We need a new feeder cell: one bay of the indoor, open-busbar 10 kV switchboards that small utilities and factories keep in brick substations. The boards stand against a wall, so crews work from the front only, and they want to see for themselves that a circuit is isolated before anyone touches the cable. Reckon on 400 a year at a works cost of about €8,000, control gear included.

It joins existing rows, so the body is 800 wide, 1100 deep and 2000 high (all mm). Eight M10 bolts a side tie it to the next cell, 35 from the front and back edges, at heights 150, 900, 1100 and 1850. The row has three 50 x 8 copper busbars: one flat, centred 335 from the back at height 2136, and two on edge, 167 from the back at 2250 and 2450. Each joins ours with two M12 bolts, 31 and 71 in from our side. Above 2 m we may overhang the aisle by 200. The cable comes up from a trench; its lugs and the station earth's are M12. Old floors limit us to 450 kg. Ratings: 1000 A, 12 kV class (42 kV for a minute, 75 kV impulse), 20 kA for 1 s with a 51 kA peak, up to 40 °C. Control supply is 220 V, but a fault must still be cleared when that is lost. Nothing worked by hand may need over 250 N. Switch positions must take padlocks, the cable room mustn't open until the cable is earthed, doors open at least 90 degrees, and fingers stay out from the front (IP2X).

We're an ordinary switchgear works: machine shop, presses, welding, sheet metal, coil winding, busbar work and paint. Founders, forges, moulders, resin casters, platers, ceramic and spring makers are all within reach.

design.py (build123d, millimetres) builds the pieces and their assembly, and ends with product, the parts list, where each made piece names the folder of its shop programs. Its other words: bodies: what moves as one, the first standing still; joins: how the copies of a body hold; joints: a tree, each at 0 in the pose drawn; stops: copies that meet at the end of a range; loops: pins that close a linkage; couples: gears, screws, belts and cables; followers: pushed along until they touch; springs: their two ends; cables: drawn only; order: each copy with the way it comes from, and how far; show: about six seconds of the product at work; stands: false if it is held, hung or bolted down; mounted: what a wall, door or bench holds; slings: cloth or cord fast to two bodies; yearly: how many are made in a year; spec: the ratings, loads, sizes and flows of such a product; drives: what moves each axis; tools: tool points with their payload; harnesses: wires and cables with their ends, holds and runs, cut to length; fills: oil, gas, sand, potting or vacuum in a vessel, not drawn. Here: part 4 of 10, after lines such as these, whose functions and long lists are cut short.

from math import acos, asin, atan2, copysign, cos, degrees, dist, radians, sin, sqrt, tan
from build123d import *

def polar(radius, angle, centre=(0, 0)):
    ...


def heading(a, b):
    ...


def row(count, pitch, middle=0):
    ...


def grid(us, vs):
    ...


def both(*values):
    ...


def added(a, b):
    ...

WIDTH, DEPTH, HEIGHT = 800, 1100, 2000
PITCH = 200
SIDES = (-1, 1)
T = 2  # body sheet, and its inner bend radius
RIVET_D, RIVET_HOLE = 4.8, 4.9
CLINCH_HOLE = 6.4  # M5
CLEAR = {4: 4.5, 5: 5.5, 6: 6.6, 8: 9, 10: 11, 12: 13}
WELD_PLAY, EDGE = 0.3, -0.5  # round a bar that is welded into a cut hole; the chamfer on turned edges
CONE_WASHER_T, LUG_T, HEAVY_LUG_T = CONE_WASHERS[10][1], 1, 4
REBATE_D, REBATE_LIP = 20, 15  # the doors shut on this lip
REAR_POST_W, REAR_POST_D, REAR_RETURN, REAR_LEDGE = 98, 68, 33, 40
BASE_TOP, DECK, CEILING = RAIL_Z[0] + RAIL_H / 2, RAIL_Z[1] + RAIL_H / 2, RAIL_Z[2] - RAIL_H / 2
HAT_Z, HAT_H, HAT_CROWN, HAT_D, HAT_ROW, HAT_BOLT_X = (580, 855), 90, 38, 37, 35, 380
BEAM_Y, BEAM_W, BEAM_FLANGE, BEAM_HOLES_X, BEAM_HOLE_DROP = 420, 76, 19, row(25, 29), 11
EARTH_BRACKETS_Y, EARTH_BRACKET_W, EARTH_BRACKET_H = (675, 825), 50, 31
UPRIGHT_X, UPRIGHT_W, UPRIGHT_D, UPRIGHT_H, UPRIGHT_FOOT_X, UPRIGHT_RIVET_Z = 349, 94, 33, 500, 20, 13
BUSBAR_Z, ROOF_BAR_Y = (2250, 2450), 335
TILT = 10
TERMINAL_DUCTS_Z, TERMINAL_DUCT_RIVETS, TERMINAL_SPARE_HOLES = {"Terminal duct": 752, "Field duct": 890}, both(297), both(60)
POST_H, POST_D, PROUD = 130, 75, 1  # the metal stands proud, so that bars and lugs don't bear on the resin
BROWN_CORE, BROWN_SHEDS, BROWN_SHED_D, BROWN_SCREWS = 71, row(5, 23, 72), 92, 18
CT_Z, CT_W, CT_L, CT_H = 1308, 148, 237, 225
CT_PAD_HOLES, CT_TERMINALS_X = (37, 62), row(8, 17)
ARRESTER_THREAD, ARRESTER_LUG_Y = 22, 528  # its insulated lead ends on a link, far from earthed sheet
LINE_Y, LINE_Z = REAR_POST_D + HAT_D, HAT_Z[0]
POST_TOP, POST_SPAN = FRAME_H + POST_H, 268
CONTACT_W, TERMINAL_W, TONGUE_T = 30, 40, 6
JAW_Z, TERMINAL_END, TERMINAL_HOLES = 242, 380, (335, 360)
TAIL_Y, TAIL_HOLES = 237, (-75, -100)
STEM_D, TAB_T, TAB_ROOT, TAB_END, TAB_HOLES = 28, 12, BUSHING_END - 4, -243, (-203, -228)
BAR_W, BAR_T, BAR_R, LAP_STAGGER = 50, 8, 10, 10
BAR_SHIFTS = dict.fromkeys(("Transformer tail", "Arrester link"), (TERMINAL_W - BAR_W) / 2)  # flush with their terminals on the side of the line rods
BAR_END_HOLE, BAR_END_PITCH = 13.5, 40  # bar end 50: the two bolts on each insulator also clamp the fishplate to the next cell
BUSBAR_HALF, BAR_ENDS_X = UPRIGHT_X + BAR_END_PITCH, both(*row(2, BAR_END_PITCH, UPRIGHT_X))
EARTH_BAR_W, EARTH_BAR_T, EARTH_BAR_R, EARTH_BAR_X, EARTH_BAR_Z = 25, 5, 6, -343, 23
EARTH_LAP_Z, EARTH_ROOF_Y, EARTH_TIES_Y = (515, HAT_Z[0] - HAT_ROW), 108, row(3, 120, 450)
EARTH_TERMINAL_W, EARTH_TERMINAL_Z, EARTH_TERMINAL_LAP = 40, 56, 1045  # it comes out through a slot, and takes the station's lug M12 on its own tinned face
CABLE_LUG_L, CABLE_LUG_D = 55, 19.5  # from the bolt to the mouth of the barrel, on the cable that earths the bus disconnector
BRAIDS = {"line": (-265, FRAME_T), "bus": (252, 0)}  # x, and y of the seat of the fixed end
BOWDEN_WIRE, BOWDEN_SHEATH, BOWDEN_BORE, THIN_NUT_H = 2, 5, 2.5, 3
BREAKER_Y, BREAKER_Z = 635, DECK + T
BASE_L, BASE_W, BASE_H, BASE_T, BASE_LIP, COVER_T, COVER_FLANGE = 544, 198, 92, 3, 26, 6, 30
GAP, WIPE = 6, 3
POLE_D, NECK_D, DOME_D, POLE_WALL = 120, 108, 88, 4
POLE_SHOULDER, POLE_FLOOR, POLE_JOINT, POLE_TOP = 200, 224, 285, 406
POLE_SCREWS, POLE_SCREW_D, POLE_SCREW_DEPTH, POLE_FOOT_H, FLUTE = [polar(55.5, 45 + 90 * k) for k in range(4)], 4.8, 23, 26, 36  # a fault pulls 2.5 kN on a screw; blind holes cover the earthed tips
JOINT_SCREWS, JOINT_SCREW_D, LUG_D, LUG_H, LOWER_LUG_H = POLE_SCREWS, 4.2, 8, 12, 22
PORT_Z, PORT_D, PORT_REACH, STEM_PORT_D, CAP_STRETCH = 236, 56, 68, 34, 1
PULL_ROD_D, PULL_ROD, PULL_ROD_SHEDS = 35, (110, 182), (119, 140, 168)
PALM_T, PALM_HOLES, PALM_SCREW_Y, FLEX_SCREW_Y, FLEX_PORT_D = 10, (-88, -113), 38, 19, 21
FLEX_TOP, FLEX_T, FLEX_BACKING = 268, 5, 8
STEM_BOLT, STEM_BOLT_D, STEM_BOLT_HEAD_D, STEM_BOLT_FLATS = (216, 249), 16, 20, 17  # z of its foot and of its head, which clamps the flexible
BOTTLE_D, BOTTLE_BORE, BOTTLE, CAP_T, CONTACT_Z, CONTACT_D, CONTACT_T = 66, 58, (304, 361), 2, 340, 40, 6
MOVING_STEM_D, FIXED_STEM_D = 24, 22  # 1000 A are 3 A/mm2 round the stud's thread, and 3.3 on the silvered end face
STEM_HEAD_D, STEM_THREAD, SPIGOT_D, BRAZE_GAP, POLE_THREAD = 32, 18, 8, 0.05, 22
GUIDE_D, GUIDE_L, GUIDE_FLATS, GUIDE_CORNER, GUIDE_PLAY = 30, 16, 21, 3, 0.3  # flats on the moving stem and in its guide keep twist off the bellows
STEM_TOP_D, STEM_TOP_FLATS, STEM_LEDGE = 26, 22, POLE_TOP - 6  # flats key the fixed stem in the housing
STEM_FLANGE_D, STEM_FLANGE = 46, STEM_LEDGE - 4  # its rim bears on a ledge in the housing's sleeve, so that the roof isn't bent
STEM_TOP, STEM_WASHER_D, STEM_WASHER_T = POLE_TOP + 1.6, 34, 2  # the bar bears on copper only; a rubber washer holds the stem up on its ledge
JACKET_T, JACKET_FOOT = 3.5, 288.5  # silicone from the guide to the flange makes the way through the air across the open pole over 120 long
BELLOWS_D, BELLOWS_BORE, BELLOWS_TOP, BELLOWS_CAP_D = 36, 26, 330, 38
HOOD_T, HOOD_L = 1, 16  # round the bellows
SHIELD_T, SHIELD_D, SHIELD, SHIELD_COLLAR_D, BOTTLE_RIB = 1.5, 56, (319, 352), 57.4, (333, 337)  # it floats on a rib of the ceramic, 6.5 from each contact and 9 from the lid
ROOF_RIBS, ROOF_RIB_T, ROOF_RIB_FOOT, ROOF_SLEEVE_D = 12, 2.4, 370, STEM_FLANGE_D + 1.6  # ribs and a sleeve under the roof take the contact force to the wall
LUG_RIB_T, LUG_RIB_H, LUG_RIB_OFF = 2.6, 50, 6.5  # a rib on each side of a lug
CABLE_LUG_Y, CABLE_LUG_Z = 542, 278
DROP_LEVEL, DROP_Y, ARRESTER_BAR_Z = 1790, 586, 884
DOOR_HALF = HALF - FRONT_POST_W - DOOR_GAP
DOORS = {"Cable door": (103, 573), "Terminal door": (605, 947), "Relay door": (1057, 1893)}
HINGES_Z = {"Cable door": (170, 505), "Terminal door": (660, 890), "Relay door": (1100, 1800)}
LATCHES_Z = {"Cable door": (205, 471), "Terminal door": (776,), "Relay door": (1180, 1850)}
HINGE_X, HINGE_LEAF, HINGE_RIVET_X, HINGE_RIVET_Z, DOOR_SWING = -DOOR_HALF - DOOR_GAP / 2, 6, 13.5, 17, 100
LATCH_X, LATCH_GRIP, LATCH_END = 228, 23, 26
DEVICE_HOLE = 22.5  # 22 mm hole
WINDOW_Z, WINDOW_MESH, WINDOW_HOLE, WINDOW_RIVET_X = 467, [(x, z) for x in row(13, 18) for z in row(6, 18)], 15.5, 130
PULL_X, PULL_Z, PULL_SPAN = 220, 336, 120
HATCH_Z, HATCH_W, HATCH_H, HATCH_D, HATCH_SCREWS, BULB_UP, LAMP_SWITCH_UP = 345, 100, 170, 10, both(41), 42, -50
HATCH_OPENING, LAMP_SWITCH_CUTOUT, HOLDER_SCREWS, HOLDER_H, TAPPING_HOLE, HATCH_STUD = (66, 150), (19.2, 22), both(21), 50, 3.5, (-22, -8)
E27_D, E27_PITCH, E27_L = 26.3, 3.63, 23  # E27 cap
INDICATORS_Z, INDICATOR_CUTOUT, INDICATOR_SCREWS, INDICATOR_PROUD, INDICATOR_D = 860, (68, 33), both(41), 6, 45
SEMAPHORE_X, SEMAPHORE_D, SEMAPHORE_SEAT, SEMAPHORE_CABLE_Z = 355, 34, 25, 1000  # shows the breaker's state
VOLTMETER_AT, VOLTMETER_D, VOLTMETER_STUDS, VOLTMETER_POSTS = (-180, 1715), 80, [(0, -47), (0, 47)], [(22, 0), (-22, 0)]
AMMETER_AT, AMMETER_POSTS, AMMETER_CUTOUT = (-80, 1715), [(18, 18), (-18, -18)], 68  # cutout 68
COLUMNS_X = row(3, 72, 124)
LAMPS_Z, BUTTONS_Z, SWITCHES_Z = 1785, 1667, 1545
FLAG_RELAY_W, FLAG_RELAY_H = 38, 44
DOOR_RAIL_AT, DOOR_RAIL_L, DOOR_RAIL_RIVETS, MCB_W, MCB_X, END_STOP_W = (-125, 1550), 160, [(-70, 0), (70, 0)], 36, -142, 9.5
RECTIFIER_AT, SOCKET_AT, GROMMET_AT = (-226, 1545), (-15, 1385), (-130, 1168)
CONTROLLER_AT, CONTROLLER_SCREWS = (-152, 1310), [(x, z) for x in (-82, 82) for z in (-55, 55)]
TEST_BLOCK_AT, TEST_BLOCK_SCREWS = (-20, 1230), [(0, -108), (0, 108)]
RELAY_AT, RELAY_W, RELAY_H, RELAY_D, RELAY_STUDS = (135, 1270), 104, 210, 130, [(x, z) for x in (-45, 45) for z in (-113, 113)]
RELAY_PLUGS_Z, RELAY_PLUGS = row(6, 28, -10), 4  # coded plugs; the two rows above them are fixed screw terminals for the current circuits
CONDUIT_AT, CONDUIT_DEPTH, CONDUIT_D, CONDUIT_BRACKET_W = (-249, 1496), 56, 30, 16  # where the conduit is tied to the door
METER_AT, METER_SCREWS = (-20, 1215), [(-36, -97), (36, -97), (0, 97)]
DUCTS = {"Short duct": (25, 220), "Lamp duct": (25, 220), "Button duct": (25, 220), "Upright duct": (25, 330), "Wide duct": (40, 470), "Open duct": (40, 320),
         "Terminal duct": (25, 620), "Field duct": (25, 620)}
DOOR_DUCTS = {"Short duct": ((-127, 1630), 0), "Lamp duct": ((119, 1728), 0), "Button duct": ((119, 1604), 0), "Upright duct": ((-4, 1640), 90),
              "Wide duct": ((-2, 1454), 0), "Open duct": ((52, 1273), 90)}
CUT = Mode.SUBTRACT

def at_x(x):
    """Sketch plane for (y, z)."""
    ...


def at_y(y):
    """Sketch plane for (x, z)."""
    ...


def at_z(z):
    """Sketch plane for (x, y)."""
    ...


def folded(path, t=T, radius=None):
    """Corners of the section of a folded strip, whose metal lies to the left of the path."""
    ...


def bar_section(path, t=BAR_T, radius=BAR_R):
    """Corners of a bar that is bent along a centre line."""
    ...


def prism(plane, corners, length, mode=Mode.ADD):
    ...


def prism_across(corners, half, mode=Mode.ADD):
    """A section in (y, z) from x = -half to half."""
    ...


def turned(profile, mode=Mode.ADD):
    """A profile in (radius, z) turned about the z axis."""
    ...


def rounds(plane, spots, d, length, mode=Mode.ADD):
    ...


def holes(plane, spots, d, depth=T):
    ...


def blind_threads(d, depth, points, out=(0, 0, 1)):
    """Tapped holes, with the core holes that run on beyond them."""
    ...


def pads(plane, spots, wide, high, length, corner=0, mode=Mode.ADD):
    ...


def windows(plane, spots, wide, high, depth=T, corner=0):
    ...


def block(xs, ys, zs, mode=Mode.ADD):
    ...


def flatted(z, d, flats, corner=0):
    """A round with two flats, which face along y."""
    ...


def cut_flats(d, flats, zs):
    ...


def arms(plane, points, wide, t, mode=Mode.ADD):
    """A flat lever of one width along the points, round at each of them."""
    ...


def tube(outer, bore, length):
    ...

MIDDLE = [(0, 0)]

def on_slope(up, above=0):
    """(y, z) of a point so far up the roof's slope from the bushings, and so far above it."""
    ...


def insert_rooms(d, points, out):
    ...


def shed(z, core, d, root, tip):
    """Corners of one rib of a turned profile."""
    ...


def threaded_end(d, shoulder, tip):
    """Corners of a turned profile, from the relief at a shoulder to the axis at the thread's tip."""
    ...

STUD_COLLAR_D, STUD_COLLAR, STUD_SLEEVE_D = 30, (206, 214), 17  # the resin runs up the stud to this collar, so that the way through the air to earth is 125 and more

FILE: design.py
STUD_TIP, STEM_BOLT_SEAT, STEM_BOLT_TIP = STEM_BOLT[0] + STEM_THREAD - 3, FLEX_TOP - FLEX_T - CONE_WASHER_T, FLEX_TOP + STEM_THREAD - 1
STUD_HEAD_D, STUD_HEAD, STUD_SHANK_D = 26, (154, 175), 10  # cast into the drive insulator


def drive_stud_profile():
    head, shank, seat, (foot, shoulder), neck = STUD_HEAD_D / 2, STUD_SHANK_D / 2, STEM_BOLT_D / 2, STUD_HEAD, sum(STUD_COLLAR) / 2
    return [(0, foot), (head, foot, 6), (head, shoulder, 3), (shank, shoulder), (shank, neck), (seat, neck, 1), (seat, STEM_BOLT[0]), *threaded_end(10, STEM_BOLT[0], STUD_TIP)]


def make_drive_stud():
    with BuildPart() as stud:
        turned(drive_stud_profile())
    return stud.part


def make_drive_insulator():
    (low, high), (under, top), sleeve, rim = PULL_ROD, STUD_COLLAR, STUD_SLEEVE_D / 2, STUD_COLLAR_D / 2
    with BuildPart() as insulator:
        turned([(0, low), (PULL_ROD_D / 2, low, 1), *[corner for z in PULL_ROD_SHEDS for corner in shed(z, PULL_ROD_D, 76, 6, 3)], (PULL_ROD_D / 2, high, 2),
                (sleeve, high, 2), (sleeve, under, 2), (rim, under, 2), (rim, top, 2), (0, top)])
        turned(drive_stud_profile(), CUT)
        insert_rooms(10, [(0, 0, low)], (0, 0, -1))
    return insulator.part


def stem_bolt_blank():
    r, head, (foot, neck) = STEM_BOLT_D / 2, STEM_BOLT_HEAD_D / 2, STEM_BOLT
    with BuildPart() as blank:
        turned([(0, foot), (r, foot, EDGE), (r, neck, 0.6), (head, neck, EDGE), (head, STEM_BOLT_SEAT), (5, STEM_BOLT_SEAT), (5, STEM_BOLT_TIP, -1), (0, STEM_BOLT_TIP)])
        blind_threads(10, STEM_THREAD, [(0, 0, foot)], (0, 0, -1))
    return blank.part


def make_stem_bolt():
    """Clamps the flexible to the moving stem; the drive stud is screwed into its foot afterwards."""
    with BuildPart() as bolt:
        add(stem_bolt_blank())
        cut_flats(STEM_BOLT_HEAD_D, STEM_BOLT_FLATS, (STEM_BOLT[1], STEM_BOLT_SEAT))
    return bolt.part


POLE_BORE = NECK_D / 2 - POLE_WALL - 1.1  # radius, at the floor


def pole_room():
    """What the lower housing's two cores form, with the floor between them."""
    r = POLE_D / 2 - POLE_WALL
    with BuildPart() as room:
        turned([(0, BASE_H), (r, BASE_H), (r - 1.9, POLE_SHOULDER - 3, 1.5), (POLE_BORE + 0.4, POLE_SHOULDER, 3), (POLE_BORE, POLE_FLOOR - POLE_WALL, 1.5),
                (POLE_BORE - 3, POLE_FLOOR - POLE_WALL), (POLE_BORE - 3, POLE_FLOOR), (POLE_BORE, POLE_FLOOR, 1.5), (NECK_D / 2 - POLE_WALL, POLE_JOINT), (0, POLE_JOINT)])
        with Locations(*[(*at, BASE_H) for at in grid(both(FLUTE + 7), both(FLUTE + 7))]):
            Cone(10.6, 12.9, POLE_FLOOR - POLE_WALL - BASE_H, align=None, mode=CUT)
    return room.part


def screw_pins(spots, d, mouth, depth):
    """Drafted core pins for thread-forming screws; depth is negative where they point down."""
    r = 0.43 * d
    with BuildPart(mode=Mode.PRIVATE) as pin:
        turned([(0, mouth), (r, mouth), (r - abs(depth) / 100, mouth + depth), (0, mouth + depth)])
    return [Pos(*at) * pin.part for at in spots]


def make_lower_housing():
    r, neck, port, floor = POLE_D / 2, NECK_D / 2, PORT_D / 2, POLE_FLOOR - POLE_WALL
    mouths = [Plane((0, side * PORT_REACH, PORT_Z), x_dir=(0, 0, 1), z_dir=(0, -side, 0)) for side in SIDES]
    near, far = (JOINT_SCREWS[0][0] + d for d in both(LUG_D / 2))
    boss = POLE_SCREWS[0][0] + POLE_SCREW_D
    with BuildPart() as housing:
        turned([(0, BASE_H), (r, BASE_H), (r, BASE_H + 3), (r - 1.5, POLE_SHOULDER, 4), (neck - 1, POLE_SHOULDER + 3, 2), (neck, POLE_JOINT), (0, POLE_JOINT)])
        for u, v in grid(SIDES, SIDES):
            prism(at_z(POLE_JOINT - LOWER_LUG_H), [(u * (near - 0.3), v * 26), (u * (far + 0.3), v * 26), (u * far, v * far, 3), (u * near, v * far, 3)], LOWER_LUG_H)
            flute = [(u * FLUTE, v * FLUTE, 2), (u * r, v * FLUTE), (u * (FLUTE - 0.5), v * r)]  # keeps the wall even at a boss
            prism(at_z(BASE_H + 3), flute, floor - BASE_H - 3, CUT)
            prism(at_z(BASE_H), [(u * (FLUTE - 1), v * FLUTE), (u * (boss + 0.2), v * FLUTE), (u * boss, v * boss, 3), (u * (FLUTE - 1), v * boss)], POLE_FOOT_H)
        with Locations(*mouths):
            Cone(port, port + 0.4, 32, align=None)
            Cone(port - POLE_WALL + 0.4, port - POLE_WALL, 32, align=None, mode=CUT)
        add(pole_room(), mode=CUT)
        turned([(STEM_PORT_D / 2, floor), (POLE_BORE + 1, floor), (POLE_BORE + 1, POLE_FLOOR), (STEM_PORT_D / 2 + 0.1, POLE_FLOOR)])
        add(screw_pins(POLE_SCREWS, POLE_SCREW_D, BASE_H, POLE_SCREW_DEPTH) + screw_pins(JOINT_SCREWS, JOINT_SCREW_D, POLE_JOINT, -LOWER_LUG_H), mode=CUT)
        holes(at_z(floor), grid([0], both(PALM_SCREW_Y)), CLEAR[6], POLE_WALL)
        with Locations(*[(0, y, floor) for y in both(FLEX_SCREW_Y)]):  # the flexible's bolts bear on the palm alone
            Cone(FLEX_PORT_D / 2, FLEX_PORT_D / 2 + 0.1, POLE_WALL, align=None, mode=CUT)
    return housing.part


def roof_rib():
    inner, outer, half = ROOF_SLEEVE_D / 2 + 1, DOME_D / 2 - POLE_WALL + 1, ROOF_RIB_T / 2
    with BuildPart() as rib:
        prism(at_x(inner), [(0.3 - half, ROOF_RIB_FOOT), (half - 0.3, ROOF_RIB_FOOT), (half + 0.1, POLE_TOP), (-half - 0.1, POLE_TOP)], outer - inner)
        turned([(0, ROOF_RIB_FOOT), (outer + 1, ROOF_RIB_FOOT), (outer + 1, POLE_TOP - 2, 11), (0, POLE_TOP - 2)], Mode.INTERSECT)
    return rib.part


def lug_rib():
    inner, outer, foot, half = DOME_D / 2 - 2, NECK_D / 2 - 1, POLE_JOINT + LUG_H - POLE_WALL + 0.5, LUG_RIB_T / 2
    with BuildPart() as rib:
        prism(at_x(inner), [(-half - 0.2, foot), (half + 0.2, foot), (half - 0.4, foot + LUG_RIB_H), (0.4 - half, foot + LUG_RIB_H)], outer - inner)
        prism(at_y(-LUG_RIB_T), [(inner + 4, foot), (outer, foot), (outer - 0.2, foot + 6), (inner, foot + LUG_RIB_H), (inner, foot + 6)], 2 * LUG_RIB_T, Mode.INTERSECT)
    return rib.part


def make_upper_housing():
    r, neck, wall, ledge, top, sleeve = DOME_D / 2, NECK_D / 2, POLE_WALL, POLE_JOINT + LUG_H, POLE_TOP, ROOF_SLEEVE_D / 2
    under_roof, at_lug = roof_rib(), lug_rib()
    with BuildPart() as housing:
        turned([(neck - wall, POLE_JOINT), (neck, POLE_JOINT), (neck, POLE_JOINT + 2.5), (neck - 0.2, ledge, 3.5), (r + 1, ledge, 2), (r - 1, top, 12), (0, top), (0, STEM_LEDGE + 0.3),
                (16, STEM_LEDGE + 0.3), (16.2, top - wall, 1), (sleeve - 3.2, top - wall, 1), (sleeve - 3, STEM_LEDGE), (sleeve - 0.4, STEM_LEDGE, 0.8),
                (sleeve, ROOF_RIB_FOOT), (sleeve + ROOF_RIB_T, ROOF_RIB_FOOT), (sleeve + ROOF_RIB_T + 0.4, top - wall, 1.5),
                (r - 1 - wall, top - wall, 8), (r + 1 - wall, ledge - wall, 6), (neck - wall - 0.2, ledge - wall, 1.5)])
        with PolarLocations(0, ROOF_RIBS, 45):
            add(under_roof)
        with PolarLocations(0, len(JOINT_SCREWS), 45), Locations(*grid([0], both(LUG_RIB_OFF))):
            add(at_lug)
        extrude(flatted(STEM_LEDGE, STEM_TOP_D + 0.2, STEM_TOP_FLATS + 0.2), top - STEM_LEDGE, taper=-0.7, mode=CUT)
        with Locations(*[(*at, POLE_JOINT) for at in JOINT_SCREWS]):
            Cone(LUG_D / 2 + 0.2, LUG_D / 2, LUG_H, align=None)
            Cone(CLEAR[4] / 2, CLEAR[4] / 2 + 0.15, LUG_H, align=None, mode=CUT)
    return housing.part


def make_port_cap():
    r = (PORT_D - CAP_STRETCH) / 2
    with BuildPart() as cap:
        turned([(r, -10), (r + 2, -10), (r + 1, 26, 6), (0, 26), (0, 23.5), (r - 1.5, 23.5, 4), (r - 1, 0), (r, 0)])
    return cap.part


def make_breaker_palm():
    """The pole's lower terminal."""
    with BuildPart() as palm:
        pads(at_z(0), [(0, -42)], TERMINAL_W, 172, PALM_T, 3)
        holes(at_z(0), MIDDLE, 18, PALM_T)
        holes(at_z(0), grid([0], both(PALM_SCREW_Y)), 6, PALM_T)
        holes(at_z(0), grid([0], both(FLEX_SCREW_Y)), CLEAR[8], PALM_T)
        holes(at_z(0), grid([0], PALM_HOLES), CLEAR[10], PALM_T)
    return palm.part


def make_flexible():
    """Two loops of copper foil, from the moving stem to the palm; a tapped steel plate on each foot spreads its bolt's force."""
    high = FLEX_TOP - POLE_FLOOR - PALM_T
    with BuildPart() as loop:
        prism_across(folded([(12, 0), (43, 0), (43, high), (-43, high), (-43, 0), (-12, 0)], FLEX_T, 11.5), TERMINAL_W / 2)
        pads(at_z(FLEX_T), grid([0], both(FLEX_SCREW_Y)), TERMINAL_W - 2, 14, FLEX_BACKING)
        holes(at_z(0), grid([0], both(FLEX_SCREW_Y)), 8, FLEX_T + FLEX_BACKING)
        holes(at_z(high - FLEX_T), grid([0], both(FLEX_SCREW_Y)), 10.5, FLEX_T)
        holes(at_z(high - FLEX_T), MIDDLE, 10.5, FLEX_T)
    return loop.part


def make_bottle():
    r, bore, rib, high, (under, over) = BOTTLE_D / 2, BOTTLE_BORE / 2, SHIELD_D / 2 + 0.15, BOTTLE[1] - BOTTLE[0], [z - BOTTLE[0] for z in BOTTLE_RIB]
    with BuildPart() as bottle:
        turned([(bore, 0), (r, 0), (r, high), (bore, high), (bore, over), (rib, over), (rib, under), (bore, under - 1)])
    return bottle.part


def make_bottle_lid():
    return tube(BOTTLE_D, FIXED_STEM_D, CAP_T)


def bottle_foot_blank():
    bore, guide, land, relief = GUIDE_FLATS / 2, GUIDE_D / 2, BELLOWS_D / 2 - 1, 0.6  # the relief keeps the braze out of the bellows' first fold
    with BuildPart() as blank:
        turned([(bore, -relief), (land, -relief), (land, 0), (BOTTLE_D / 2, 0), (BOTTLE_D / 2, -CAP_T), (guide, -CAP_T, 2), (guide, -GUIDE_L), (bore, -GUIDE_L)])
    return blank.part


def make_bottle_foot():
    """Closes the bottle, and guides and keys the moving stem. Origin: its inner face."""
    with BuildPart() as foot:
        add(bottle_foot_blank())
        extrude(flatted(-GUIDE_L, MOVING_STEM_D, GUIDE_FLATS, GUIDE_CORNER), GUIDE_L, mode=CUT)
    return foot.part


def make_bottle_jacket():
    """Moulded onto the sealed interrupter, and bonded to it."""
    guide, r, head, t = GUIDE_D / 2, BOTTLE_D / 2, STEM_HEAD_D / 2, JACKET_T
    low, high = BOTTLE[0] - CAP_T, BOTTLE[1] + CAP_T
    with BuildPart() as jacket:
        turned([(guide, JACKET_FOOT), (guide + t, JACKET_FOOT, 1), (guide + t, low - t, 1), (r + t, low - t, 2), (r + t, high + t, 2), (head + t, high + t, 1), (head + t, STEM_FLANGE),
                (head, STEM_FLANGE), (head, high), (r, high), (r, low), (guide, low, 2)])
    return jacket.part


def make_vapour_shield():
    """Its collar is brazed to the bottle's rib; both rims are fully rounded."""
    r, bore, collar, rim, (low, high), seat = SHIELD_D / 2, SHIELD_D / 2 - SHIELD_T, SHIELD_COLLAR_D / 2, SHIELD_T / 2 - 0.05, SHIELD, BOTTLE_RIB[1]
    with BuildPart() as shield:
        turned([(bore, low, rim), (r, low, rim), (r, seat), (collar, seat), (collar, seat + 2), (r, seat + 3), (r, high, rim), (bore, high, rim)])
    return shield.part


def make_bellows_hood():
    return tube(BELLOWS_CAP_D + 2 * HOOD_T, BELLOWS_CAP_D, HOOD_L)


def make_bellows():
    return tube(BELLOWS_D, BELLOWS_BORE, BELLOWS_TOP - BOTTLE[0])


def make_vacuum_contact():
    """Its four slots bend the current, whose field then drives the arc round the rim."""
    r, bore = CONTACT_D / 2, SPIGOT_D / 2
    with BuildPart() as contact:
        turned([(bore, 0), (r, 0, 2), (r, CONTACT_T, 2), (bore, CONTACT_T)])
        for angle in range(0, 360, 90):
            arms(at_z(-1), [root := polar(11, angle), polar(r, angle + 70, root)], 2, CONTACT_T + 2, CUT)
    return contact.part


def fixed_stem_blank():
    foot, lid = CONTACT_Z + CONTACT_T, BOTTLE[1] + CAP_T
    r, spigot, head, rim, top = FIXED_STEM_D / 2 - BRAZE_GAP, SPIGOT_D / 2 - BRAZE_GAP, STEM_HEAD_D / 2, STEM_FLANGE_D / 2, STEM_TOP_D / 2
    with BuildPart() as blank:
        turned([(0, foot - 3), (spigot, foot - 3, EDGE), (spigot, foot), (r, foot), (r, lid), (head, lid), (head, STEM_FLANGE), (rim, STEM_FLANGE, 1.5),
                (rim, STEM_LEDGE, EDGE), (top, STEM_LEDGE), (top, STEM_TOP, EDGE), (0, STEM_TOP)])
        blind_threads(10, POLE_THREAD, [(0, 0, STEM_TOP)])
    return blank.part


def make_fixed_stem():
    with BuildPart() as stem:
        add(fixed_stem_blank())
        cut_flats(STEM_TOP_D, STEM_TOP_FLATS, (STEM_LEDGE, STEM_TOP))
    return stem.part


def make_stem_washer():
    return tube(STEM_WASHER_D, STEM_TOP_D, STEM_WASHER_T)


STEM_FLATS_END = BOTTLE[0] + GAP + 2


def moving_stem_blank():
    r, cap, spigot, top = (MOVING_STEM_D - GUIDE_PLAY) / 2, BELLOWS_CAP_D / 2 - BRAZE_GAP, SPIGOT_D / 2 - BRAZE_GAP, CONTACT_Z - CONTACT_T
    with BuildPart() as blank:
        turned([(0, FLEX_TOP), (r, FLEX_TOP, EDGE), (r, BELLOWS_TOP, 1), (cap, BELLOWS_TOP), (cap, top), (spigot, top), (spigot, top + 3, EDGE), (0, top + 3)])
        blind_threads(10, STEM_THREAD, [(0, 0, FLEX_TOP)], (0, 0, -1))
    return blank.part


def make_moving_stem():
    with BuildPart() as stem:
        add(moving_stem_blank())
        cut_flats(MOVING_STEM_D, GUIDE_FLATS - GUIDE_PLAY, (FLEX_TOP, STEM_FLATS_END))
    return stem.part


# ---------------------------------------------------------------- Bars: centre lines in the cell's (y, z)

HALF_BAR = BAR_T / 2
ON_CONTACT = POST_TOP + BAR_T + HALF_BAR
ROOF_BAR_Z, WALL_BAR_Y = HEIGHT + T + POST_H + HALF_BAR, UPRIGHT_D + POST_H + HALF_BAR
PAD_Y, PALM_Z = REAR_POST_D + CT_H + HALF_BAR, BREAKER_Z + POLE_FLOOR + PALM_T + HALF_BAR
PALM_START, LINE_HOLES_Z = BREAKER_Y + PALM_HOLES[0] + 15, [LINE_Z + z for z in TERMINAL_HOLES]
LINE_LAP = LINE_HOLES_Z[0] - 15


def up_the_slope(y):
    """A feeder's first leg, from its contact to this y."""
    start = on_slope(TERMINAL_HOLES[0] - 17, ON_CONTACT)
    return [start, (y, start[1] + (start[0] - y) * tan(radians(TILT)))]


DROP_START = on_slope((TAB_T + BAR_T) / 2, TAB_HOLES[0] + 17)
STUD_Z, FLOOR_BAR_Z = BREAKER_Z + STEM_TOP + HALF_BAR, BASE_TOP + T + POST_H + HALF_BAR
TAIL_BAR_Y = LINE_Y + TAIL_Y + BAR_T
BAR_PATHS = {
    "Near feeder": [*up_the_slope(386), (386, ROOF_BAR_Z + BAR_T), (ROOF_BAR_Y - BAR_W / 2, ROOF_BAR_Z + BAR_T)],
    "Middle feeder": [*up_the_slope(440), (WALL_BAR_Y + BAR_T, BUSBAR_Z[0] + 40), (WALL_BAR_Y + BAR_T, BUSBAR_Z[0] - 28)],
    "Far feeder": [*up_the_slope(385), (WALL_BAR_Y + BAR_T, BUSBAR_Z[1] - 34), (WALL_BAR_Y + BAR_T, BUSBAR_Z[1] + BAR_W / 2)],
    "Drop bar": [DROP_START, (DROP_START[0] - (DROP_START[1] - DROP_LEVEL) * tan(radians(TILT)), DROP_LEVEL), (DROP_Y, DROP_LEVEL), (DROP_Y, STUD_Z), (BREAKER_Y + 18, STUD_Z)],
    "Transformer link": [(PALM_START, PALM_Z), (PAD_Y + 36, PALM_Z), (PAD_Y, PALM_Z + 36), (PAD_Y, CT_Z + CT_PAD_HOLES[1] + 15)],
    "Transformer tail": [(PAD_Y, CT_Z - CT_PAD_HOLES[0] + 15), (PAD_Y, LINE_LAP)],
    "Middle link": [(PALM_START, PALM_Z), (PAD_Y, PALM_Z), (PAD_Y, LINE_LAP)],
    "Arrester link": [(PAD_Y + BAR_T, LINE_HOLES_Z[1] + 17), (PAD_Y + BAR_T, ARRESTER_BAR_Z), (ARRESTER_LUG_Y + 20, ARRESTER_BAR_Z)],
    "Cable link": [(TAIL_BAR_Y, LINE_Z + TAIL_HOLES[0] + 19), (TAIL_BAR_Y, FLOOR_BAR_Z), (CABLE_LUG_Y, FLOOR_BAR_Z), (CABLE_LUG_Y, CABLE_LUG_Z + 24)],
}
# Holes, as (x, y, z) on the centre lines
CONTACT_LAP = [(0, *on_slope(up, ON_CONTACT)) for up in TERMINAL_HOLES]
ROOF_LAP = [(d, ROOF_BAR_Y - d, ROOF_BAR_Z + BAR_T) for d in both(LAP_STAGGER)]
WALL_LAPS = [[(d, WALL_BAR_Y + BAR_T, z + d) for d in both(LAP_STAGGER)] for z in BUSBAR_Z]
TAB_LAP = [(0, *on_slope((TAB_T + BAR_T) / 2, above)) for above in TAB_HOLES]
PALM_LAP = [(0, BREAKER_Y + y, PALM_Z) for y in PALM_HOLES]
PAD_LAPS = [[(0, PAD_Y, CT_Z + side * z) for z in CT_PAD_HOLES] for side in SIDES]
LINE_LAP_HOLES = [(0, PAD_Y, z) for z in (*LINE_HOLES_Z, LINE_HOLES_Z[1] + 44)]
ARRESTER_LAP = [(0, PAD_Y + BAR_T, z) for z in LINE_HOLES_Z]
TAIL_LAP = [(0, TAIL_BAR_Y, LINE_Z + z) for z in TAIL_HOLES]
FLOOR_LAP = [(0, BEAM_Y + y, FLOOR_BAR_Z) for y in both(BROWN_SCREWS)]

def link_bar(name, *drilled):
    """Origin: where its centre line starts. drilled: the number of a leg, its holes, and their diameter."""
    path = BAR_PATHS[name]
    y0, z0 = path[0]
    with BuildPart() as bar:
        prism_across(bar_section([(y - y0, z - z0) for y, z in path]), BAR_W / 2)
        for leg, points, d in drilled:
            with Locations(*[Pos(x - BAR_SHIFTS.get(name, 0), y - y0, z - z0) * Rot(X=heading(path[leg], path[leg + 1])) for x, y, z in points]):
                Cylinder(d / 2, BAR_T + 1, mode=CUT)
    return bar.part


def make_near_feeder():
    return link_bar("Near feeder", (0, CONTACT_LAP, CLEAR[10]), (2, ROOF_LAP, CLEAR[10]))


def make_middle_feeder():
    return link_bar("Middle feeder", (0, CONTACT_LAP, CLEAR[10]), (2, WALL_LAPS[0], CLEAR[10]))


def make_far_feeder():
    return link_bar("Far feeder", (0, CONTACT_LAP, CLEAR[10]), (2, WALL_LAPS[1], CLEAR[10]))


def make_drop_bar():
    return link_bar("Drop bar", (0, TAB_LAP, CLEAR[10]), (3, [(0, BREAKER_Y, STUD_Z)], CLEAR[10]))


def make_transformer_link():
    return link_bar("Transformer link", (0, PALM_LAP, CLEAR[10]), (2, PAD_LAPS[1], CLEAR[10]))


def make_transformer_tail():
    return link_bar("Transformer tail", (0, PAD_LAPS[0] + LINE_LAP_HOLES, CLEAR[10]))


def make_middle_link():
    return link_bar("Middle link", (0, PALM_LAP, CLEAR[10]), (1, LINE_LAP_HOLES, CLEAR[10]))


def make_arrester_link():
    return link_bar("Arrester link", (0, ARRESTER_LAP, CLEAR[10]), (1, [(0, ARRESTER_LUG_Y, ARRESTER_BAR_Z)], 6))  # tapped for the lug of the arrester's lead


def make_cable_link():
    return link_bar("Cable link", (0, TAIL_LAP, CLEAR[10]), (1, FLOOR_LAP, CLEAR[10]), (2, [(0, CABLE_LUG_Y, CABLE_LUG_Z)], CLEAR[12]))  # takes a lug M12


def busbar(lap_x):
    with BuildPart() as bar:
        pads(at_z(-HALF_BAR), MIDDLE, 2 * BUSBAR_HALF, BAR_W, BAR_T, 2)
        holes(at_z(-HALF_BAR), grid(BAR_ENDS_X, [0]), BAR_END_HOLE, BAR_T)
        holes(at_z(-HALF_BAR), [(lap_x + d, d) for d in both(LAP_STAGGER)], CLEAR[10], BAR_T)
    return bar.part


def make_outer_busbar():
    return busbar(PITCH)


def make_middle_busbar():
    return busbar(0)


EARTH_END, HALF_EARTH = EARTH_BAR_W / 2, EARTH_BAR_T / 2
RISER_Y, RISER_BOLTS_Z, EARTH_FRONT = REAR_POST_D - HALF_EARTH, [z - HAT_ROW for z in HAT_Z], DEPTH + HALF_EARTH
STRAP_ENDS = (EARTH_BAR_X, REAR_POST_D + T + HALF_EARTH), (BRAIDS["line"][0], LINE_Y - HALF_EARTH)
EARTH_PATHS = {  # strap and cross bar lie across the cell
    "Earth bar": [(RISER_Y - EARTH_BAR_T, EARTH_LAP_Z[1] + EARTH_END), (RISER_Y - EARTH_BAR_T, EARTH_BAR_Z), (EARTH_TERMINAL_LAP + EARTH_TERMINAL_W / 2, EARTH_BAR_Z)],
    "Earth terminal": [*grid((EARTH_TERMINAL_LAP - EARTH_TERMINAL_W / 2, EARTH_FRONT), [EARTH_BAR_Z + EARTH_BAR_T]), (EARTH_FRONT, EARTH_TERMINAL_Z + EARTH_TERMINAL_W / 2)],
    "Earth riser": [(RISER_Y, EARTH_LAP_Z[0] - EARTH_END), (RISER_Y, HEIGHT - HALF_EARTH), (EARTH_ROOF_Y + EARTH_END, HEIGHT - HALF_EARTH)],
    "Earth strap": [added(end, (reach, 0)) for end, reaches in zip(STRAP_ENDS, ((-EARTH_END, 24), (-24, EARTH_END))) for reach in reaches],
    "Earth cross bar": grid(both(BRAIDS["bus"][0] + EARTH_END), [-T - HALF_EARTH]),
}


def earth_conductor(name, *drilled, wide=EARTH_BAR_W):
    """drilled: the number of a leg, and its holes."""
    path = EARTH_PATHS[name]
    with BuildPart() as bar:
        prism_across(bar_section(path, EARTH_BAR_T, EARTH_BAR_R), wide / 2)
        for leg, points in drilled:
            with Locations(*[Pos(0, *point) * Rot(X=heading(path[leg], path[leg + 1])) for point in points]):
                Cylinder(CLEAR[10] / 2, EARTH_BAR_T + 1, mode=CUT)
    return bar.part


def make_cable_lug():
    """As crimped, with the conductor in its barrel. Origin: under its palm."""
    r, root = CABLE_LUG_D / 2, 23
    with BuildPart() as lug:
        arms(at_z(0), [(0, 0), (root, 0)], 28, HEAVY_LUG_T)
        rounds(at_x(root), [(0, r + 0.1)], CABLE_LUG_D, CABLE_LUG_L - root)
        holes(at_z(0), MIDDLE, 10.5, HEAVY_LUG_T)
    return lug.part


def make_earth_bar():
    """The tails of the cable's screens are bolted to it under their brackets."""
    return earth_conductor("Earth bar", (0, grid([RISER_Y - EARTH_BAR_T], EARTH_LAP_Z)), (1, grid((*EARTH_BRACKETS_Y, EARTH_TERMINAL_LAP), [EARTH_BAR_Z])))


def make_earth_terminal():
    with BuildPart() as terminal:
        add(earth_conductor("Earth terminal", (0, [(EARTH_TERMINAL_LAP, EARTH_BAR_Z + EARTH_BAR_T)]), wide=EARTH_TERMINAL_W))
        holes(at_y(DEPTH), [(0, EARTH_TERMINAL_Z)], CLEAR[12], EARTH_BAR_T)
    return terminal.part


def make_earth_riser():
    return earth_conductor("Earth riser", (0, grid([RISER_Y], [EARTH_LAP_Z[0], *RISER_BOLTS_Z])), (1, [(EARTH_ROOF_Y, HEIGHT - HALF_EARTH)]))


def make_earth_strap():
    return earth_conductor("Earth strap", (0, STRAP_ENDS))


def make_earth_cross_bar():
    return earth_conductor("Earth cross bar", (0, grid(both(BRAIDS["bus"][0]), [-T - HALF_EARTH])))


# ---------------------------------------------------------------- Doors


def around(centre, spots):
    return [added(centre, spot) for spot in spots]


def duct_rivets(name):
    return TERMINAL_DUCT_RIVETS if name in TERMINAL_DUCTS_Z else both(DUCTS[name][1] / 2 - 25)


def door_leaf(name):
    """A folded tray with its holes for hinges and latches; returns the plane in which the cell's (x, z) hold. Origin: the middle of its lower front edge."""
    low, high = DOORS[name]
    face = Plane((0, -T, -low), x_dir=(1, 0, 0), z_dir=(0, -1, 0))
    prism(at_z(5), folded([(DOOR_HALF, -REBATE_D), (DOOR_HALF, 0), (-DOOR_HALF, 0), (-DOOR_HALF, -REBATE_D)]), high - low - 10)
    prism_across(folded([(-REBATE_D, 0), (0, 0), (0, high - low), (-REBATE_D, high - low)]), DOOR_HALF - 5)
    holes(face, [(HINGE_X + HINGE_RIVET_X, z + d) for z in HINGES_Z[name] for d in both(HINGE_RIVET_Z)], RIVET_HOLE)
    holes(face, grid([LATCH_X], LATCHES_Z[name]), DEVICE_HOLE)
    return face


def make_cable_door():
    with BuildPart() as door:
        face = door_leaf("Cable door")
        windows(face, around((0, WINDOW_Z), WINDOW_MESH), WINDOW_HOLE, WINDOW_HOLE)
        holes(face, grid(both(WINDOW_RIVET_X), [WINDOW_Z]), RIVET_HOLE)
        holes(face, grid([PULL_X], row(2, PULL_SPAN, PULL_Z)), CLEAR[6])
    return door.part


def make_terminal_door():
    with BuildPart() as door:
        door_leaf("Terminal door")
    return door.part


DOOR_STUDS = around(CONTROLLER_AT, CONTROLLER_SCREWS) + around(TEST_BLOCK_AT, TEST_BLOCK_SCREWS) + around(METER_AT, METER_SCREWS) + [RECTIFIER_AT]


def make_relay_door():
    with BuildPart() as door:
        face = door_leaf("Relay door")
        holes(face, [VOLTMETER_AT], VOLTMETER_D + 1)
        windows(face, [AMMETER_AT], AMMETER_CUTOUT, AMMETER_CUTOUT)
        windows(face, [RELAY_AT], RELAY_W + 1, RELAY_H + 1)
        windows(face, grid(COLUMNS_X[:1], (BUTTONS_Z, SWITCHES_Z)), FLAG_RELAY_W + 0.5, FLAG_RELAY_H + 0.5)
        holes(face, grid(COLUMNS_X, [LAMPS_Z]) + grid(COLUMNS_X[1:], (BUTTONS_Z, SWITCHES_Z)) + [SOCKET_AT], DEVICE_HOLE)
        holes(face, [GROMMET_AT], 20)
        holes(face, around(VOLTMETER_AT, VOLTMETER_STUDS) + around(RELAY_AT, RELAY_STUDS), CLEAR[4])
        holes(face, DOOR_STUDS, 4)
        holes(face, around(DOOR_RAIL_AT, DOOR_RAIL_RIVETS) + [polar(u, angle, at) for name, (at, angle) in DOOR_DUCTS.items() for u in duct_rivets(name)], RIVET_HOLE)
    return door.part


def make_conduit_bracket():
    """Spot welded to the relay door. Origin: its heel."""
    with BuildPart() as bracket:
        prism(at_z(-CONDUIT_BRACKET_W / 2), folded([(24, 0), (0, 0), (0, -CONDUIT_DEPTH - CONDUIT_D / 2)]), CONDUIT_BRACKET_W)
        windows(at_x(-T), grid([d - CONDUIT_DEPTH for d in both(7)], [0]), 4, 7, 2 * T)  # for the tie
    return bracket.part


def make_window_pane():
    with BuildPart() as pane:
        pads(at_y(0), MIDDLE, 282, 126, T, 3)
        holes(at_y(0), grid(both(WINDOW_RIVET_X), [0]), RIVET_HOLE)
    return pane.part


def make_lamp_hatch():
    """Origin: on the post, under its middle."""
    with BuildPart() as hatch:
        for plane, half, long in ((at_y(5 - HATCH_H / 2), HATCH_W / 2, HATCH_H), (at_x(5 - HATCH_W / 2), HATCH_H / 2, HATCH_W)):
            prism(plane, folded([(half, 0), (half, HATCH_D), (-half, HATCH_D), (-half, 0)]), long - 10)
        holes(at_z(HATCH_D - T), grid(HATCH_SCREWS, [0]), CLINCH_HOLE)
        holes(at_z(HATCH_D - T), grid([0], [BULB_UP + v for v in HOLDER_SCREWS]), CLEAR[4])
        windows(at_z(HATCH_D - T), [(0, LAMP_SWITCH_UP)], *LAMP_SWITCH_CUTOUT)
    return hatch.part


# Bought fittings and devices. Origin: on the panel that carries them; z points out of it (y for the hinges and the pull)


def hinge_leaf(side, length, knuckles):
    pads(at_y(-HINGE_LEAF), [(side * 13.6, 0)], 14.8, length, HINGE_LEAF, 3)
    for low, high in knuckles:
        rounds(at_z(low), MIDDLE, 2 * HINGE_LEAF - 0.4, high - low)
        block((0, side * 10), (0.2 - HINGE_LEAF, 0), (low, high))
    holes(at_y(-HINGE_LEAF), grid([side * HINGE_RIVET_X], both(HINGE_RIVET_Z)), RIVET_HOLE, HINGE_LEAF)


def make_hinge_post_leaf():
    """Origin: the middle of its pin. The lugs stop the door."""
    with BuildPart() as leaf:
        hinge_leaf(-1, 68, [(-25, -9), (9, 25)])
        rounds(at_z(-9), MIDDLE, 5, 18)
        lug = [*[polar(HINGE_LEAF, DOOR_SWING - 90, polar(reach, DOOR_SWING)) for reach in (8, 20)], polar(20, DOOR_SWING), (-17, 0), (-7, 0)]
        for z in (-34, 26):
            prism(at_z(z), lug, 8)
    return leaf.part


def make_hinge_door_leaf():
    with BuildPart() as leaf:
        hinge_leaf(1, 50, [(-8.9, 8.9)])
        holes(at_z(-9), MIDDLE, 5.1, 18)
    return leaf.part


def make_latch_housing():
    with BuildPart() as housing:
        turned([(7.05, -20), (11, -20), (11, 0), (14, 0), (13, 4), (9, 4), (9, -4), (7.05, -4)])
    return housing.part


def make_latch_insert():
    with BuildPart() as piece:
        turned([(0, -LATCH_GRIP), (7, -LATCH_GRIP), (7, -4), (8.8, -4), (8.8, -2), (2.5, -2), (2.5, 3), (0, 3)])
        block(both(1), both(6), (-2, 3))
        block(both(4), both(4), (-LATCH_END, -LATCH_GRIP))
        holes(at_z(-LATCH_END), MIDDLE, 5, 12)
    return piece.part


def make_latch_tongue():
    with BuildPart() as tongue:
        pads(at_z(-LATCH_END), [(12, 0)], 44, 20, 3, 5)
        windows(at_z(-LATCH_END), MIDDLE, 8, 8, 3)
    return tongue.part


def make_door_pull():
    half = PULL_SPAN / 2
    with BuildPart() as pull:
        prism_across(folded([(0, -half - 7), (40, -half - 7), (40, half + 7), (0, half + 7)], 14, 6), 9)
        holes(at_y(0), grid([0], both(half)), 6, 12)
    return pull.part


def make_earth_stud():
    """Its flange melts into the sheet, and gives the lug a bare seat."""
    with BuildPart() as stud:
        turned([(0, -0.03), (7, -0.03), (7, 1), (3, 1), (3, 16), (0, 16)])
    return stud.part


def make_lamp():
    with BuildPart() as lamp:
        turned([(0, -48), (10.5, -48), (10.5, -22), (11, -22), (11, 0), (14.5, 0), (14, 15, 4), (0, 15)])
        holes(at_z(-48), grid(both(5), [0]), 6, 5)
    return lamp.part


def make_lamp_holder():
    with BuildPart() as holder:
        turned([(0, 0), (27, 0), (27, 14), (20, 20), (19, HOLDER_H, -1), (0, HOLDER_H)])
        holes(at_z(HOLDER_H - E27_L), MIDDLE, E27_D, E27_L)
        holes(at_z(0), grid([0], HOLDER_SCREWS), 4, 8)
    return holder.part


def make_bulb():
    """Origin: its middle contact."""
    with BuildPart() as bulb:
        turned([(0, 0), (4, 0), (E27_D / 2, 6), (E27_D / 2, E27_L + 1), (14.5, E27_L + 1), (17, 45), (25, 62), (0, 62)])
        with Locations((0, 0, 78)):
            Sphere(30)
    return bulb.part


def make_lamp_switch():
    wide, high = (size - 0.3 for size in LAMP_SWITCH_CUTOUT)
    with BuildPart() as switch:
        pads(at_z(0), MIDDLE, 21, 24, 2, 1)
        prism_across([(-9, 2), (9, 2), (8, 6.5), (0, 3.5), (-9, 3)], 8)
        pads(at_z(-12.5), MIDDLE, wide, high, 12.5)
        prism(at_y(-5), [(-wide / 2 - 0.7, -T), (wide / 2 + 0.7, -T), (wide / 2, -9), (-wide / 2, -9)], 10)
        pads(at_z(-20), grid(both(5), both(5)), 4.8, 0.8, 7.5)
    return switch.part


def make_voltage_indicator():
    with BuildPart() as indicator:
        pads(at_z(0), MIDDLE, 96, 42, INDICATOR_PROUD, 3)
        pads(at_z(-INDICATOR_D), MIDDLE, *(size - 0.5 for size in INDICATOR_CUTOUT), INDICATOR_D, 2)
        rounds(at_z(INDICATOR_PROUD), grid(row(3, 20), [8]), 8, 2)
        holes(at_z(0), grid(row(3, 20), [-8]), 4, INDICATOR_PROUD)  # sockets for a phase comparator
        holes(at_z(0), grid(INDICATOR_SCREWS, [0]), CLEAR[4], INDICATOR_PROUD)
    return indicator.part


def make_semaphore_case():
    with BuildPart() as case:
        turned([(2.5, -SEMAPHORE_D), (11, -SEMAPHORE_D), (11, 0), (20, 0), (19, 8), (16, 8), (16, 3), (2.5, 3)])
        add(Pos(0, 0, -SEMAPHORE_SEAT) * tube(2 * BOWDEN_SHEATH, BOWDEN_BORE, 4))  # the sheath's seat
    return case.part


def make_semaphore_disc():
    """Its bar stands upright while the breaker is closed."""
    with BuildPart() as disc:
        turned([(0, -20), (2.45, -20), (2.45, 3.05), (15.8, 3.05), (15.8, 5), (0, 5)])
        pads(at_z(5), MIDDLE, 6, 29, 2)
    return disc.part


def make_push_button():
    with BuildPart() as button:
        turned([(0, -22), (11, -22), (11, 0), (14.5, 0), (14.5, 12, 2), (12, 12), (12, 10), (0, 10)])
    return button.part


def make_contact_block():
    with BuildPart() as contacts:
        pads(at_z(-56), MIDDLE, 30, 42, 44, 2)
        rounds(at_z(-12), MIDDLE, 29, 12 - T)
        holes(at_z(-23), MIDDLE, 22, 23)
        holes(at_z(-56), grid(both(8), both(15)), 7, 5)
        windows(at_z(-56), MIDDLE, 2, 42, 20)
        windows(at_z(-56), grid(both(8), row(3, 6.5)), 9, 4.5, 3)
    return contacts.part


def make_switch_knob():
    with BuildPart() as knob:
        pads(at_z(0), MIDDLE, 48, 48, 5, 4)
        turned([(0, 5), (16, 5), (15, 13), (0, 13)])
        pads(at_z(13), [(0, 2)], 9, 36, 17, 4)
        holes(at_z(0), MIDDLE, 22, 9)
    return knob.part


def make_switch_body():
    with BuildPart() as body:
        pads(at_z(-T - 8), MIDDLE, 48, 48, 8, 5)
        turned([(0, -69), (10, -69), (10, -70), (22, -70, 1), (22, -T), (11, -T), (11, 8), (0, 8)])
        windows(at_z(-70), grid(both(18), [0]), 9, 9, 4)
    return body.part


def make_service_socket():
    with BuildPart() as socket:
        turned([(0, -18), (11, -18), (11, 0), (14, 0), (14, 2), (10, 2), (10, 10), (8, 10), (8, 1), (0, 1)])
    return socket.part


def make_grommet(hole, lip, flange):
    r, edge = hole / 2, 0.4 * flange
    with BuildPart() as grommet:
        turned([(r - lip, flange, edge / 2), (r + lip, flange, edge), (r + lip, 0, edge), (r, 0), (r, -T), (r + lip, -T, edge), (r + lip, -T - flange, edge),
                (r - lip, -T - flange, edge / 2)])
    return grommet.part


def bezel(wide, high, proud, glass):
    """The front of an instrument, with its sunk glass: (wide, high, up)."""
    pads(at_z(0), MIDDLE, wide, high, proud, 3)
    windows(at_z(proud - 1.5), [(0, glass[2])], *glass[:2], 1.5, 2)


def case_screws(z, spots, d=6):
    """Cross heads, sunk into a face."""
    holes(at_z(z - 1.5), spots, d + 1, 3)
    rounds(at_z(z - 1.5 * (z > 0)), spots, d, 1.5)
    for cross in ((0.6 * d, 0.8), (0.8, 0.6 * d)):
        windows(at_z(z - 1), spots, *cross, 2)


def lid_seam(z, wide, high, corner):
    windows(at_z(z), MIDDLE, wide + 1, high + 1, 0.5)
    pads(at_z(z), MIDDLE, wide - 1, high - 1, 0.5, corner)


def make_voltmeter():
    with BuildPart() as meter:
        bezel(104, 104, 14, (90, 60, 14))
        rounds(at_z(-50), MIDDLE, VOLTMETER_D, 50)
        rounds(at_z(-12), VOLTMETER_STUDS, 4, 12)
        rounds(at_z(-62), VOLTMETER_POSTS, 5, 12)
    return meter.part


def make_ammeter():
    with BuildPart() as meter:
        bezel(72, 72, 6, (62, 62, 0))
        pads(at_z(-52), MIDDLE, AMMETER_CUTOUT - 0.5, AMMETER_CUTOUT - 0.5, 52, 2)
        rounds(at_z(-62), AMMETER_POSTS, 5, 10)
        case_screws(-52, [(0, 0), (-28, 28), (28, -28)])
        windows(at_z(-T - 8), grid(both(AMMETER_CUTOUT / 2), [0]), 1.5, 20, 3)  # the clamp's barbs catch here
    return meter.part


def clamp_frame(wide, high):
    pads(at_z(-T - 8), MIDDLE, wide + 4, high + 4, 8, 4)
    windows(at_z(-T - 8), MIDDLE, wide, high, 8, 2)


def make_ammeter_clamp():
    with BuildPart() as frame:
        clamp_frame(AMMETER_CUTOUT - 0.5, AMMETER_CUTOUT - 0.5)
        pads(at_z(-T - 8), grid(both(AMMETER_CUTOUT / 2), [0]), 1.5, 20, 3)
    return frame.part


def make_flag_relay_clamp():
    with BuildPart() as frame:
        clamp_frame(FLAG_RELAY_W, FLAG_RELAY_H)
    return frame.part


def make_flag_relay():
    with BuildPart() as relay:
        bezel(FLAG_RELAY_W + 8, FLAG_RELAY_H + 6, 8, (26, 14, 8))
        rounds(at_z(8), [(0, -12)], 9, 5)
        pads(at_z(-72), MIDDLE, FLAG_RELAY_W, FLAG_RELAY_H, 72, 2)
        windows(at_z(-72), grid(both(16), row(4, 10)), 8, 7, 10)
        windows(at_z(-72), MIDDLE, 0.5, FLAG_RELAY_H, 0.5)
    return relay.part


def make_protection_relay():
    with BuildPart() as relay:
        bezel(RELAY_W + 16, RELAY_H + 32, 12, (84, 40, 70))
        pads(at_z(12), grid(row(3, 26), row(3, 26, -30)), 16, 16, 1.5, 3)
        pads(at_z(-RELAY_D), MIDDLE, RELAY_W, RELAY_H, RELAY_D, 2)
        rounds(at_z(-12), RELAY_STUDS, 4, 12)
        lid_seam(2 - RELAY_D, RELAY_W, RELAY_H, 2)
        case_screws(-RELAY_D, grid(both(RELAY_W / 2 - 7), both(RELAY_H / 2 - 7)), 8)
    return relay.part


def make_relay_plugs():
    """On their header."""
    levels = RELAY_PLUGS_Z[:RELAY_PLUGS]
    with BuildPart() as plugs:
        block(both(36), (levels[0], levels[-1]), (-1, 0))
        pads(at_z(-16), grid([0], levels), 72, 14, 16)
        holes(at_z(-16), grid(row(14, 5), levels), 3.5, 4)
    return plugs.part


def make_relay_terminals():
    levels = RELAY_PLUGS_Z[RELAY_PLUGS:]
    with BuildPart() as strip:
        block(both(21), levels, (-6, 0))
        pads(at_z(-16), grid([0], levels), 42, 20, 16)
        holes(at_z(-16), grid(row(4, 10), levels), 6, 4)
    return strip.part


def eared_case(wide, high, deep, screws):
    """A surface-mounted case with a screw in each of its 4 mm ears."""
    pads(at_z(0), MIDDLE, wide, high, deep, 5)
    pads(at_z(0), screws, 18, 18, 4, 3)
    holes(at_z(0), screws, CLEAR[4], 4)


def make_controller():
    with BuildPart() as controller:
        eared_case(150, 160, 50, CONTROLLER_SCREWS)
        block(both(68), (80, 90), (18, 34))
        lid_seam(47, 150, 160, 5)
        case_screws(50, grid(both(69), both(74)), 5)
        holes(at_z(49), grid([57], (48, 37, 23, 9)), 3, 1)  # its lamps
    return controller.part


def make_test_block():
    with BuildPart() as case:
        eared_case(58, 202, 34, TEST_BLOCK_SCREWS)
        lid_seam(28, 58, 202, 5)
        rounds(at_z(34), MIDDLE, 6, 4)
    return case.part


def make_energy_meter():
    with BuildPart() as meter:
        eared_case(130, 180, 62, METER_SCREWS)
        windows(at_z(60), [(0, 45)], 90, 30, corner=2)
        block(both(65), (-90, -35), (46, 62), CUT)
    return meter.part


def make_rectifier():
    with BuildPart() as bridge:
        pads(at_z(0), MIDDLE, 28, 28, 10, 2)
        pads(at_z(10), grid(both(9), both(9)), 6.3, 0.8, 12)
        holes(at_z(0), MIDDLE, CLEAR[4], 4)
        holes(at_z(4), MIDDLE, 9, 6)
    return bridge.part


def make_din_rail(length, rivets):
    """DIN rail 35 x 7.5."""
    with BuildPart() as rail:
        prism_across(folded([(-17.5, 6.5), (-13.5, 6.5), (-13.5, 0), (13.5, 0), (13.5, 6.5), (17.5, 6.5)], 1, 0.5), length / 2)
        holes(at_z(0), grid(rivets, [0]), RIVET_HOLE, 1)
    return rail.part


def din_foot(half):
    """DIN foot, its floor on the lips of a rail that stands on z = 0."""
    prism_across([(-16, 0), (16, 0), (16, 6.4), (17.6, 6.4), (17.6, 7.5), (-17.6, 7.5), (-17.6, 6.4), (-16, 6.4)], half, CUT)


def make_miniature_breaker():
    half = MCB_W / 2 - 0.2
    with BuildPart() as case:
        prism_across([(-42.5, 2), (42.5, 2), (42.5, 51.5), (22.5, 51.5), (22.5, 75.5, 2), (-22.5, 75.5, 2), (-22.5, 51.5), (-42.5, 51.5)], half)
        prism_across([(-16, 75.5), (-4, 75.5), (-10, 86), (-16, 86)], half - 3)
        holes(at_z(45), grid(both(9), both(33)), 7, 7)
        windows(at_z(50), MIDDLE, 0.4, 85, 25.5)  # the seam between its poles
        windows(at_z(74.5), [(9, 4)], 6, 3)
        din_foot(half)
    return case.part


def make_end_stop():
    half = END_STOP_W / 2 - 0.05
    with BuildPart() as stop:
        prism_across([(-22, 2), (22, 2), (22, 22), (10, 32), (-10, 32), (-22, 22)], half)
        holes(at_z(24), MIDDLE, 5, 8)
        din_foot(half)
    return stop.part
